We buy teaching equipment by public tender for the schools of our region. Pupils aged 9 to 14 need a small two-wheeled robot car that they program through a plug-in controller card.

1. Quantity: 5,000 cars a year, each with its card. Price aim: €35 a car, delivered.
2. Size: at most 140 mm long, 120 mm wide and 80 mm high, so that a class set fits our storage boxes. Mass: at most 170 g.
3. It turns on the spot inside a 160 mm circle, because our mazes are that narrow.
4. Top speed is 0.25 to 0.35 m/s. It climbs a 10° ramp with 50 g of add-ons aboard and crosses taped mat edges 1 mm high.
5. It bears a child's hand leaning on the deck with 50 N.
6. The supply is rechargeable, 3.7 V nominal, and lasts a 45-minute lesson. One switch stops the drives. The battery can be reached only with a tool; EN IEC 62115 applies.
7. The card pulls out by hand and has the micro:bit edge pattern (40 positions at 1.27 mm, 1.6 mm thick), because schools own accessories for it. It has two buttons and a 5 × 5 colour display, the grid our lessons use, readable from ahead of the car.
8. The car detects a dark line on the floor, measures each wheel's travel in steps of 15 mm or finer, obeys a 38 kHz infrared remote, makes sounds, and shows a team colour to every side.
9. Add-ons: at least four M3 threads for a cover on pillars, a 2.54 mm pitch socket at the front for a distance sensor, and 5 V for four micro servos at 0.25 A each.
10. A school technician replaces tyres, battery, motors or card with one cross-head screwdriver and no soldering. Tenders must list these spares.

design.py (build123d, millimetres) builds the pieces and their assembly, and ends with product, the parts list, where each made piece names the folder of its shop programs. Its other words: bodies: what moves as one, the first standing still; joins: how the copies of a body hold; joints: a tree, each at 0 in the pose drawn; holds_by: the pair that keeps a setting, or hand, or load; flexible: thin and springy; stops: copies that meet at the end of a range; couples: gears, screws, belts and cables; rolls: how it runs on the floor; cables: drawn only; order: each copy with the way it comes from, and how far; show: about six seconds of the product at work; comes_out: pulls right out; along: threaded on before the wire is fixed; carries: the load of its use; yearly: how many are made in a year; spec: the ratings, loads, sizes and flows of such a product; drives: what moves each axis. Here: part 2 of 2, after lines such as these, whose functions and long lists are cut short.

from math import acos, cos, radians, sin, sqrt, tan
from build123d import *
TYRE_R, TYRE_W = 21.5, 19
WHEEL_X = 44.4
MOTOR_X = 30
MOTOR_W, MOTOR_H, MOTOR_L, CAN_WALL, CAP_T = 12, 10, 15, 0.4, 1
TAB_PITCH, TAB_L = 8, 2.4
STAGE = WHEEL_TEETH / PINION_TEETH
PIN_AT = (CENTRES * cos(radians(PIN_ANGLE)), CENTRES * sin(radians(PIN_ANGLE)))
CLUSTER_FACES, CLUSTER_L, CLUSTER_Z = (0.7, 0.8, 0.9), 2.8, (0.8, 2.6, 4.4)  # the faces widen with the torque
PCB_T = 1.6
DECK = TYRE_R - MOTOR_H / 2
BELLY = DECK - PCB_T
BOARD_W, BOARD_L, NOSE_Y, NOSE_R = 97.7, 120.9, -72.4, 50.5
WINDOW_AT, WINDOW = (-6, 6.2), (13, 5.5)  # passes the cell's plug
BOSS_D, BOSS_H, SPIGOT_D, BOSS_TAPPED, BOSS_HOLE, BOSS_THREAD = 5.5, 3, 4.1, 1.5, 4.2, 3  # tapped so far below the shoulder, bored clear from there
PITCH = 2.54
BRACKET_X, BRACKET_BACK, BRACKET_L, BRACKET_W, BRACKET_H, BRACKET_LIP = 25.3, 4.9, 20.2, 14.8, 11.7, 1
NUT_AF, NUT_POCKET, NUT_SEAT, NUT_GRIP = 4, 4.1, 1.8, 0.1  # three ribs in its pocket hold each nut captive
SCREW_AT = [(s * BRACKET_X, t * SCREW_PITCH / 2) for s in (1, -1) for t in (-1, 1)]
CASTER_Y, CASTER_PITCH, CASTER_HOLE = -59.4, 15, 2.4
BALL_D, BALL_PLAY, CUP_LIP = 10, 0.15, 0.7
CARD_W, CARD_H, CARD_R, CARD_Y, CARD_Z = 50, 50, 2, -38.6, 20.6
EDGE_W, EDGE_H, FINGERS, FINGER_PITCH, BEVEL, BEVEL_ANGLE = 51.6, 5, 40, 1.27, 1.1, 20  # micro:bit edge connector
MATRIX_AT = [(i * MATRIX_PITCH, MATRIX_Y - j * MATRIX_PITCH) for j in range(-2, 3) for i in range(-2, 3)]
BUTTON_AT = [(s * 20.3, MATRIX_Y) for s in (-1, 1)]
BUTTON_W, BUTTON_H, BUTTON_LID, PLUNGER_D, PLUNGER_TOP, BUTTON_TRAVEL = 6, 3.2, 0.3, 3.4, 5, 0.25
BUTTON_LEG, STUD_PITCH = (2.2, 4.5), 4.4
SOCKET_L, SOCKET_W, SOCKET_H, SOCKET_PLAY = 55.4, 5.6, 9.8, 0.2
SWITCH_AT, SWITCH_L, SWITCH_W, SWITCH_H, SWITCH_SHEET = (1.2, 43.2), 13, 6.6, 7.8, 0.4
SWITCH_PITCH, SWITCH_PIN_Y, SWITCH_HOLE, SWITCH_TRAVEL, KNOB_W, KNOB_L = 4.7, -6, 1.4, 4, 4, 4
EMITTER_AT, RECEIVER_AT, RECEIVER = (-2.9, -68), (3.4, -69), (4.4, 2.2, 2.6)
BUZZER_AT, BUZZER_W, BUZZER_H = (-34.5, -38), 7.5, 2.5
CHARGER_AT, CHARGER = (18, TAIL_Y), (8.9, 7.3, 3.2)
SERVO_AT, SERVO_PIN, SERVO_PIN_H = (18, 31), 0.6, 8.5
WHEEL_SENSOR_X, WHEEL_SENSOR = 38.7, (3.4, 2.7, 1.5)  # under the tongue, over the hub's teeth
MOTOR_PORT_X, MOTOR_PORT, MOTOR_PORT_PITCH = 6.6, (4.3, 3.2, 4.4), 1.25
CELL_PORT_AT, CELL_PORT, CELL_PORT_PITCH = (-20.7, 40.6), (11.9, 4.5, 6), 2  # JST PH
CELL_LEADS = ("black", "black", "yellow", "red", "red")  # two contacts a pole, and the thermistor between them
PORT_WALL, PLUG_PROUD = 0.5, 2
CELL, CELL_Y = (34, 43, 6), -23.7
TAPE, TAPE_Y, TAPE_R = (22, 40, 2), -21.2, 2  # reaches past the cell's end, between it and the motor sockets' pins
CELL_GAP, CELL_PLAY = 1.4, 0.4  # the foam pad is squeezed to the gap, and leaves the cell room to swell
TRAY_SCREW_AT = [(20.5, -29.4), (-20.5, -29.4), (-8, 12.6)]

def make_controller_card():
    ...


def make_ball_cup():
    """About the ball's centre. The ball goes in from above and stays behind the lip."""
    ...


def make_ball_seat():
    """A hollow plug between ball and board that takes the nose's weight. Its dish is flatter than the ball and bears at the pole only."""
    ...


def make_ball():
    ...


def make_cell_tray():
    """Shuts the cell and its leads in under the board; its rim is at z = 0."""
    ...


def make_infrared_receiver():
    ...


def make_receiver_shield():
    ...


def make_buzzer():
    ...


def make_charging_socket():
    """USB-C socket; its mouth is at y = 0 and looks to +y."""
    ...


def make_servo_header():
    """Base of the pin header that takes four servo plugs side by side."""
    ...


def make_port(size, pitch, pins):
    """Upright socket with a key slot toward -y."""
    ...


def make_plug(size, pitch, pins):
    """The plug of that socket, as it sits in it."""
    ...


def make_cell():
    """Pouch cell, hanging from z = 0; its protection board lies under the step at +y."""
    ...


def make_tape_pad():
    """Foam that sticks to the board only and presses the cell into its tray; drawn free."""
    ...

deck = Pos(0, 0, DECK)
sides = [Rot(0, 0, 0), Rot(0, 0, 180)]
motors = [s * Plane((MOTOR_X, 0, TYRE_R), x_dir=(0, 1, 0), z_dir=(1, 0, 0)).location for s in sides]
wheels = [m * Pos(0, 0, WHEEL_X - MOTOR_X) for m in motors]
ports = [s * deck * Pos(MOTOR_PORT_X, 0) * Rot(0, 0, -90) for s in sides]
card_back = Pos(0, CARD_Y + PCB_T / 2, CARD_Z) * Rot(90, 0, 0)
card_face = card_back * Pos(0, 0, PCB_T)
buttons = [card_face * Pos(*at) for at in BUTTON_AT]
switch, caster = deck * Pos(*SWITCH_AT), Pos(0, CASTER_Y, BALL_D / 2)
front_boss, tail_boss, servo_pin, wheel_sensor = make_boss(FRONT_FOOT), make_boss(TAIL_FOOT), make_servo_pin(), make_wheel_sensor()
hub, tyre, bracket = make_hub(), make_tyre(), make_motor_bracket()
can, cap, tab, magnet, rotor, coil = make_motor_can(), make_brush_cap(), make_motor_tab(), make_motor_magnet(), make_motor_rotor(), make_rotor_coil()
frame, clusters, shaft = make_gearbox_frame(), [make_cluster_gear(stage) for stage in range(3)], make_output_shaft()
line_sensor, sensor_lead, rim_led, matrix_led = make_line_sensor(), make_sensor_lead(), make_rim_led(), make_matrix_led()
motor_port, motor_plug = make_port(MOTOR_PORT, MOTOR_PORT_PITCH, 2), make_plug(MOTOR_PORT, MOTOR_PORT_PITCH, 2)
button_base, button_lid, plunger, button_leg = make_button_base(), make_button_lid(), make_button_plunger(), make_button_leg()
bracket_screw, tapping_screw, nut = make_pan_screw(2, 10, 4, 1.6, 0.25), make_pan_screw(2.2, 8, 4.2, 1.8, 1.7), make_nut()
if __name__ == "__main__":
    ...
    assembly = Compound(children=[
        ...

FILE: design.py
        deck * Pos(*RECEIVER_AT) * make_infrared_receiver(),  # Infrared receiver-1
        deck * Pos(*RECEIVER_AT) * make_receiver_shield(),  # Receiver shield-1
        deck * Pos(*BUZZER_AT) * make_buzzer(),  # Buzzer-1
        deck * Pos(*CHARGER_AT) * make_charging_socket(),  # Charging socket-1
        deck * Pos(*SERVO_AT) * make_servo_header(),  # Servo header-1
        *[deck * Pos(*SERVO_AT) * at * servo_pin for at in GridLocations(PITCH, PITCH, 4, 3)],  # Servo pin
        *[s * Pos(WHEEL_SENSOR_X, 0, BELLY) * wheel_sensor for s in sides],  # Wheel sensor
        *[p * motor_port for p in ports],  # Motor socket
        *[p * motor_plug for p in ports],  # Motor plug
        deck * Pos(*CELL_PORT_AT) * make_port(CELL_PORT, CELL_PORT_PITCH, len(CELL_LEADS)),  # Cell socket-1
        deck * Pos(*CELL_PORT_AT) * make_plug(CELL_PORT, CELL_PORT_PITCH, len(CELL_LEADS)),  # Cell plug-1
        Pos(0, TAPE_Y, BELLY - TAPE[2]) * make_tape_pad(),  # Tape pad-1
        Pos(0, CELL_Y, BELLY - CELL_GAP) * make_cell(),  # Cell-1
        Pos(0, 0, BELLY) * make_cell_tray(),  # Cell tray-1
        *[deck * Pos(*at) * tapping_screw for at in TRAY_SCREW_AT],  # Tray screw
        *[m * can for m in motors],  # Motor can
        *[m * cap for m in motors],  # Brush cap
        *[m * s * Pos(TAB_PITCH / 2, 0) * tab for m in motors for s in sides],  # Motor tab
        *[m * s * magnet for m in motors for s in sides],  # Motor magnet
        *[m * rotor for m in motors],  # Motor rotor
        *[m * Rot(0, 0, a) * coil for m in motors for a in (0, 120, 240)],  # Rotor coil
        *[m * frame for m in motors],  # Gearbox frame
        *[m * Pos(*PIN_AT, CLUSTER_Z[0]) * clusters[0] for m in motors],  # First gear
        *[m * Pos(0, 0, CLUSTER_Z[1]) * clusters[1] for m in motors],  # Second gear
        *[m * Pos(*PIN_AT, CLUSTER_Z[2]) * clusters[2] for m in motors],  # Third gear
        *[m * shaft for m in motors],  # Output shaft
        *[s * deck * Pos(BRACKET_X, 0) * bracket for s in sides],  # Motor bracket
        *[Pos(*at, DECK + NUT_SEAT) * nut for at in SCREW_AT],  # Bracket nut
        *[Pos(*at, BELLY) * Rot(180, 0, 0) * bracket_screw for at in SCREW_AT],  # Bracket screw
        *[w * hub for w in wheels],  # Hub
        *[w * tyre for w in wheels],  # Tyre
        caster * make_ball_cup(),  # Ball cup-1
        caster * make_ball_seat(),  # Ball seat-1
        caster * make_ball(),  # Ball-1
        *[deck * Pos(0, CASTER_Y) * at * tapping_screw for at in GridLocations(CASTER_PITCH, 0, 2, 1)],  # Cup screw
        card_back * make_controller_card(),  # Controller card-1
        *[card_face * Pos(*at) * matrix_led for at in MATRIX_AT],  # Matrix LED
        *[b * button_base for b in buttons],  # Button base
        *[b * button_lid for b in buttons],  # Button lid
        *[b * plunger for b in buttons],  # Button plunger
        *[b * s * at * button_leg for b in buttons for s in sides for at in GridLocations(2 * BUTTON_LEG[0], 0, 2, 1)],  # Button leg
    ])


def copies(name, first, last=None):
    return [f"{name}-{n}" for n in range(first, (last or first) + 1)]


def bought(name, finish, grams):
    return {"bought": name, "finish": finish, "grams": grams}


GEARMOTOR = "N20 DC motor 3.7 V 0.6 A with 100:1 spur gearbox, 133 rpm"
EDGE_SOCKET = "micro:bit edge connector socket, 2 x 40 at 1.27, upright"
HEADER = "female header 2 x 4, 2.54 pitch, surface mount"
SLIDE_SWITCH = "slide switch SS-12D11, right angle, 3 A"
LINE_SENSOR = "reflective infrared sensor ITR20001/T"
IR_RECEIVER = "infrared receiver 38 kHz, side view, shielded"
BUTTON = "tactile switch 6 x 6 x 5, surface mount, 50 mA"
CHASSIS, CARD = "Chassis board-1", "Controller card-1"
UP, DOWN, AHEAD = [0, 0, 1], [0, 0, -1], [0, -1, 0]

bodies = {"chassis": [CHASSIS], "ball": ["Ball-1"], "switch knob": ["Switch knob-1"], "button A": ["Button plunger-1"], "button B": ["Button plunger-2"],
          "card": [CARD, *copies("Matrix LED", 1, 25), *copies("Button base", 1, 2), *copies("Button lid", 1, 2), *copies("Button leg", 1, 8)]}
joints, couples, drives, cables, motor_steps, wheel_steps = [], [], [], [], [], []
for n, (side, s) in enumerate((("left", 1), ("right", -1)), 1):
    gears = [f"{stage} gear-{n}" for stage in ("First", "Second", "Third")]
    coils, tabs = copies("Rotor coil", 3 * n - 2, 3 * n), copies("Motor tab", 2 * n - 1, 2 * n)
    # From the wheel back to the rotor: body, its copies, and its axis across and above the motor's
    train = [(f"{side} wheel", [f"Output shaft-{n}", f"Hub-{n}", f"Tyre-{n}"], (0, 0), WHEEL_X - MOTOR_X),
             (f"{side} gear 3", [gears[2]], PIN_AT, CLUSTER_Z[2] + 1), (f"{side} gear 2", [gears[1]], (0, 0), CLUSTER_Z[1] + 1),
             (f"{side} gear 1", [gears[0]], PIN_AT, CLUSTER_Z[0] + 1), (f"{side} rotor", [f"Motor rotor-{n}", *coils], (0, 0), 0)]
    for name, parts, (across, above), along in train:
        bodies[name] = parts
        joints.append({"name": name, "type": "hinge", "on": "chassis", "moves": name, "at": [s * (MOTOR_X + along), s * across, TYRE_R + above], "axis": [1, 0, 0]})
    couples += [{"follows": fast[0], "drive": slow[0], "ratio": -STAGE, "between": [fast[1][0], slow[1][0]]} for slow, fast in zip(train, train[1:])]
    # The motor would stall at 0.06 N m and 0.6 A; its bridge chops at 0.32 A, which spares the gears and keeps the nose down
    drives.append({"joint": f"{side} wheel", "by": [f"Motor can-{n}", f"Motor rotor-{n}"], "rated": 0.015, "peak": 0.03, "speed": 798, "brake": False})
    gearmotor = [f"Motor can-{n}", f"Brush cap-{n}", *tabs, *copies("Motor magnet", 2 * n - 1, 2 * n), f"Motor rotor-{n}", *coils,
                 f"Gearbox frame-{n}", *gears, f"Output shaft-{n}"]
    motor_steps += [{"group": f"{side} drive", "steps": [{"put": [f"Motor bracket-{n}"]}, {"put": copies("Bracket nut", 2 * n - 1, 2 * n), "from": UP, "travel": 15},
                                                         {"put": gearmotor, "from": DOWN, "travel": 20}]},
                    {"put": [f"@{side} drive"], "from": UP, "travel": 30},
                    {"put": copies("Bracket screw", 2 * n - 1, 2 * n), "from": DOWN, "travel": 15}]
    wheel_steps += [{"group": f"{side} wheel", "steps": [{"put": [f"Hub-{n}"]}, {"put": [f"Tyre-{n}"], "from": [s, 0, 0], "travel": 25}]},
                    {"put": [f"@{side} wheel"], "from": [s, 0, 0], "travel": 25}]
    for t, colour in ((1, "red"), (-1, "black")):
        tab_x, plug_y = MOTOR_X - MOTOR_L - TAB_L + 0.6, s * t * MOTOR_PORT_PITCH / 2
        cables.append({"d": 0.9, "finish": f"{colour} plastic", "through": [
            ["chassis", [s * tab_x, s * t * TAB_PITCH / 2, TYRE_R + 0.6], UP],
            ["chassis", [s * (tab_x + 0.6), 2 * plug_y, DECK + 10.8], [0, -s * t / 4, 1]],
            ["chassis", [s * (MOTOR_PORT_X + tab_x + 0.8) / 2, plug_y, DECK + 13.8], [-s, 0, 0]],
            ["chassis", [s * MOTOR_PORT_X, plug_y, DECK + MOTOR_PORT[2] + PLUG_PROUD], DOWN]]})
for k, colour in enumerate(CELL_LEADS):
    across, low, high = (k - (len(CELL_LEADS) - 1) / 2) * CELL_PORT_PITCH, BELLY - CELL_GAP - 3, DECK + CELL_PORT[2] + PLUG_PROUD
    x0, x1 = WINDOW_AT[0] + across, CELL_PORT_AT[0] + across
    cables.append({"d": 1.2, "finish": f"{colour} plastic", "through": [
        ["chassis", [x0, CELL_Y + CELL[1] / 2, low], [0, 1, 0]],
        ["chassis", [x0, WINDOW_AT[1], BELLY + PCB_T / 2], UP],
        ["chassis", [x0 - 3, WINDOW_AT[1] + 8, high], [-0.5, 1, 0.2]],
        ["chassis", [x1 + 1, CELL_PORT_AT[1] - 5, high + 5], [-0.4, 1, 0]],
        ["chassis", [x1, CELL_PORT_AT[1], high], DOWN]]})

reflowed = [*copies("Front boss", 1, 4), *copies("Tail boss", 1, 2), *copies("Rim LED", 1, 10), "Infrared emitter-1", "Buzzer-1", "Charging socket-1"]
sockets = ["Motor socket-1", "Motor socket-2", "Cell socket-1"]

product = {
    "name": "Two-wheeled classroom robot car with plug-in controller card",
    "yearly": 5000,
    "pieces": {
        "Chassis board": {"folder": "chassis_board", "material": "FR4", "finish": "black plastic"},
        "Controller card": {"folder": "controller_card", "material": "FR4", "finish": "#1d4577 plastic"},
        "Front boss": {"folder": "front_boss", "material": "brass C360", "finish": "tin",
                       "threads": [{"male": False, "d": BOSS_THREAD, "pitch": 0.5, "from": [0, 0, BOSS_H], "to": [0, 0, -BOSS_TAPPED]}]},
        "Tail boss": {"folder": "tail_boss", "material": "brass C360", "finish": "tin",
                      "threads": [{"male": False, "d": BOSS_THREAD, "pitch": 0.5, "from": [0, 0, BOSS_H], "to": [0, 0, -BOSS_TAPPED]}]},
        "Hub": {"folder": "hub", "material": "ABS", "finish": "white plastic"},
        "Tyre": {"folder": "tyre", "material": "rubber NR", "finish": "black rubber"},
        "Motor bracket": {"folder": "motor_bracket", "material": "ABS", "finish": "white plastic"},
        "Ball cup": {"folder": "ball_cup", "material": "PA6", "finish": "white plastic"},
        "Ball seat": {"folder": "ball_seat", "material": "acetal (POM)", "finish": "white plastic"},
        "Cell tray": {"folder": "cell_tray", "material": "ABS", "finish": "black plastic"},
        "Tape pad": {"folder": "tape_pad", "material": "foam", "finish": "white foam"},
        "Ball": {"bought": "BALL 10"},
        "Bracket screw": {"bought": "ISO7045 M2x10"},
        "Bracket nut": {"bought": "ISO10511 M2"},
        "Cup screw": {"bought": "TAPPING 2.2x8"},
        "Tray screw": {"bought": "TAPPING 2.2x8"},
        "Motor can": bought(GEARMOTOR, "zinc steel", 2.2),
        "Brush cap": bought(GEARMOTOR, "black plastic", 0.2),
        "Motor tab": bought(GEARMOTOR, "tin", 0.02),
        "Motor magnet": bought(GEARMOTOR, "dark grey plastic", 0.5),
        "Motor rotor": bought(GEARMOTOR, "steel", 1.5),
        "Rotor coil": bought(GEARMOTOR, "copper", 0.25),
        "Gearbox frame": bought(GEARMOTOR, "brass", 2.6),
        "First gear": bought(GEARMOTOR, "steel", 0.15),
        "Second gear": bought(GEARMOTOR, "steel", 0.16),
        "Third gear": bought(GEARMOTOR, "steel", 0.17),
        "Output shaft": bought(GEARMOTOR, "steel", 0.9),
        "Card socket": bought(EDGE_SOCKET, "black plastic", 3.2),
        "Socket contact": {**bought(EDGE_SOCKET, "tin", 0.013), "material": "phosphor bronze", "flexible": True},
        "Nose header": bought(HEADER, "black plastic", 0.5),
        "Header contact": bought(HEADER, "tin", 0.014),
        "Switch frame": bought(SLIDE_SWITCH, "nickel", 0.6),
        "Switch base": bought(SLIDE_SWITCH, "black plastic", 0.6),
        "Switch knob": bought(SLIDE_SWITCH, "black plastic", 0.2),
        "Switch pin": bought(SLIDE_SWITCH, "tin", 0.07),
        "Line sensor": bought(LINE_SENSOR, "black plastic", 0.25),
        "Sensor lead": bought(LINE_SENSOR, "tin", 0.005),
        "Rim LED": bought("RGB LED SK6812 side view 4020, 3.5 to 5.5 V, 36 mA", "white plastic", 0.03),
        "Infrared emitter": bought("infrared LED 940 nm 50 mA, side view", "white plastic", 0.02),
        "Infrared receiver": bought(IR_RECEIVER, "black plastic", 0.06),
        "Receiver shield": bought(IR_RECEIVER, "tin", 0.02),
        "Buzzer": bought("magnetic buzzer 7525, 3.6 V 90 mA", "dark grey plastic", 0.4),
        "Charging socket": bought("USB-C socket for 5 V charging, surface mount", "nickel", 0.8),
        "Servo header": bought("pin header 4 x 3, 2.54 pitch, upright", "black plastic", 0.2),
        "Servo pin": bought("pin header 4 x 3, 2.54 pitch, upright", "tin", 0.035),
        "Wheel sensor": bought("reflective infrared sensor 3.4 x 2.7 x 1.5, surface mount", "black plastic", 0.03),
        "Motor socket": bought("wire-to-board socket, 2 pins at 1.25, 1 A", "#efe6cf plastic", 0.08),
        "Motor plug": bought("crimp plug, 2 pins at 1.25, 1 A", "#efe6cf plastic", 0.06),
        "Cell socket": bought("JST PH socket B5B-PH-K, two contacts a pole, 4 A", "#efe6cf plastic", 0.4),
        "Cell plug": bought("JST PH plug PHR-5, two contacts a pole, 4 A", "#efe6cf plastic", 0.3),
        "Cell": bought("lithium polymer cell 603443, 3.7 V 900 mAh, 5 C, with protection circuit and 10k thermistor", "aluminium", 18),
        "Matrix LED": {**bought("RGB LED WS2812C 5050, 3.5 to 5.3 V, 15 mA", "white plastic", 0.08), "inside": "#dedbc8 plastic"},
        "Button base": bought(BUTTON, "black plastic", 0.15),
        "Button lid": bought(BUTTON, "nickel", 0.05),
        "Button plunger": bought(BUTTON, "black plastic", 0.03),
        "Button leg": bought(BUTTON, "tin", 0.005),
    },
    "bodies": bodies,
    "joins": [
        *[[part, CHASSIS, "solder"] for part in (*reflowed, *sockets, *copies("Socket contact", 1, 2 * FINGERS), *copies("Header contact", 1, 8),
                                                 "Switch frame-1", *copies("Switch pin", 1, 3), *copies("Sensor lead", 1, 8), "Infrared receiver-1", "Receiver shield-1",
                                                 *copies("Servo pin", 1, 12), *copies("Wheel sensor", 1, 2))],
        *[[part, CARD, "solder"] for part in (*copies("Matrix LED", 1, 25), *copies("Button leg", 1, 8))],
        *[[socket.replace("socket", "plug"), socket, "press"] for socket in sockets],
        *[[f"Hub-{n}", f"Output shaft-{n}", "press"] for n in (1, 2)],
        *[[f"Tyre-{n}", f"Hub-{n}", "snap"] for n in (1, 2)],
        *[[f"Bracket nut-{n}", f"Motor bracket-{(n + 1) // 2}", "press"] for n in (1, 2, 3, 4)],
        ["Tape pad-1", CHASSIS, "glue"],
    ],
    "joints": [
        *joints,
        {"name": "nose ball", "type": "ball", "on": "chassis", "moves": "ball", "at": [0, CASTER_Y, BALL_D / 2], "axis": [1, 0, 0]},
        {"name": "power switch", "type": "slide", "on": "chassis", "moves": "switch knob", "at": [*SWITCH_AT, DECK + 4], "axis": [1, 0, 0],
         "range": [-SWITCH_TRAVEL, 0], "holds_by": ["Switch knob-1", "Switch base-1"]},
        {"name": "card", "type": "slide", "on": "chassis", "moves": "card", "at": [0, CARD_Y, CARD_Z], "axis": UP,
         "range": [0, SOCKET_H], "comes_out": True, "holds_by": ["Socket contact-20", CARD]},
        # Each button is put back by the dome spring inside it
        *[{"name": f"button {key}", "type": "slide", "on": "card", "moves": f"button {key}", "at": [x, CARD_Y - PCB_T / 2 - BUTTON_H, CARD_Z + y], "axis": [0, 1, 0],
           "range": [0, BUTTON_TRAVEL], "holds_by": "hand"} for key, (x, y) in zip("AB", BUTTON_AT)],
    ],
    "stops": [{"joint": "card", "at": 0, "between": [CARD, "Card socket-1"]}],
    "couples": couples,
    "drives": drives,
    "rolls": {"along": AHEAD, "wheels": [["left wheel", "Tyre-1"], ["right wheel", "Tyre-2"], ["nose ball.turn", "Ball-1"]]},
    # Supply rails; all loads at once take 3.7 A
    #   VFUSE 3.7 V, 4 A: the cell (4.5 A), through two red and two black leads, the PH plug and one resettable fuse;
    #         the yellow lead takes its thermistor to the charger (0.3 A)
    #   VBAT  3.7 V, 2.34 A: through the power switch (3 A) alone, which stops the drives: the motors (0.64 A) and the servos' converter (1.7 A)
    #   VAUX  3.7 V, 1.36 A: through two transistors that the switch turns off: the regulator, the buzzer (0.09 A) and the rim LEDs (0.36 A, own fuse)
    #   5 V, 1.1 A: boost converter and current limiter on VBAT, for the ranger and four micro servos at 0.25 A; it does not reach the card
    #   3.3 V, 0.91 A: regulator (1.5 A) on VAUX, for the card (0.85 A with a white matrix), the PWM expander and the sensors; it passes nothing backward
    # Left motor, 0.32 A at most: bridge A of the AT8833 (1.5 A; PWM channels 0 and 1), red and black lead to the left 1.25 plug
    # Right motor, 0.32 A at most: bridge B (channels 2 and 3), red and black lead to the right plug
    # Speed sensors (P11, P5; powered by channels 8 and 9 while a program counts) and line sensors (P2, P1): tracks, through the 74HC14, to the card's socket
    "cables": cables,
    "order": [
        {"put": [CHASSIS]},
        {"put": copies("Wheel sensor", 1, 2), "from": DOWN, "travel": 10},
        {"put": reflowed, "from": UP, "travel": 15},
        {"put": ["Infrared receiver-1", "Receiver shield-1"], "from": UP, "travel": 10},
        {"put": ["Card socket-1", *copies("Socket contact", 1, 2 * FINGERS)], "from": UP, "travel": 15},
        {"put": ["Nose header-1", *copies("Header contact", 1, 8)], "from": UP, "travel": 15},
        {"put": ["Switch frame-1", "Switch base-1", "Switch knob-1", *copies("Switch pin", 1, 3)], "from": UP, "travel": 15},
        {"put": sockets, "from": UP, "travel": 15},
        {"put": ["Servo header-1", *copies("Servo pin", 1, 12)], "from": UP, "travel": 15},
        *[{"put": [f"Line sensor-{n}", *copies("Sensor lead", 4 * n - 3, 4 * n)], "from": DOWN, "travel": 10} for n in (1, 2)],
        *motor_steps,
        {"put": copies("Motor plug", 1, 2), "from": UP, "travel": 15},
        {"group": "nose support", "steps": [{"put": ["Ball cup-1"]}, {"put": ["Ball-1"], "from": UP, "travel": 20}, {"put": ["Ball seat-1"], "from": UP, "travel": 15}]},
        {"put": ["@nose support"], "from": DOWN, "travel": 15},
        {"put": copies("Cup screw", 1, 2), "from": UP, "travel": 15},
        *wheel_steps,
        {"put": ["Tape pad-1"], "from": DOWN, "travel": 15},
        {"group": "cell", "steps": [{"put": ["Cell tray-1"]}, {"put": ["Cell-1"], "from": UP, "travel": 15}]},
        {"put": ["@cell"], "from": DOWN, "travel": 15},
        {"put": copies("Tray screw", 1, 3), "from": UP, "travel": 15},
        {"put": ["Cell plug-1"], "from": UP, "travel": 15},
        {"group": "card", "steps": [
            {"put": [CARD]},
            {"put": copies("Matrix LED", 1, 25), "from": AHEAD, "travel": 10},
            *[{"put": [f"Button base-{n}", f"Button lid-{n}", f"Button plunger-{n}", *copies("Button leg", 4 * n - 3, 4 * n)], "from": AHEAD, "travel": 10} for n in (1, 2)]]},
        {"put": ["@card"], "from": UP, "travel": 20},
    ],
    "show": [
        {"light": True, "move": {"button A": BUTTON_TRAVEL}, "seconds": 0.5},
        {"move": {"button A": 0, "roll": 400}, "seconds": 2.3},
        {"move": {"button B": BUTTON_TRAVEL}, "seconds": 0.4},
        {"move": {"button B": 0, "roll": 0}, "seconds": 2.3},
        {"light": False, "move": {"power switch": -SWITCH_TRAVEL}, "seconds": 0.5},
    ],
    "carries": [{"on": [CHASSIS], "newtons": 50}],  # a child's hand leaning on the deck
    "spec": {"size": [None, BOARD_L, None], "grams": 141.1, "volts": 3.7},
}
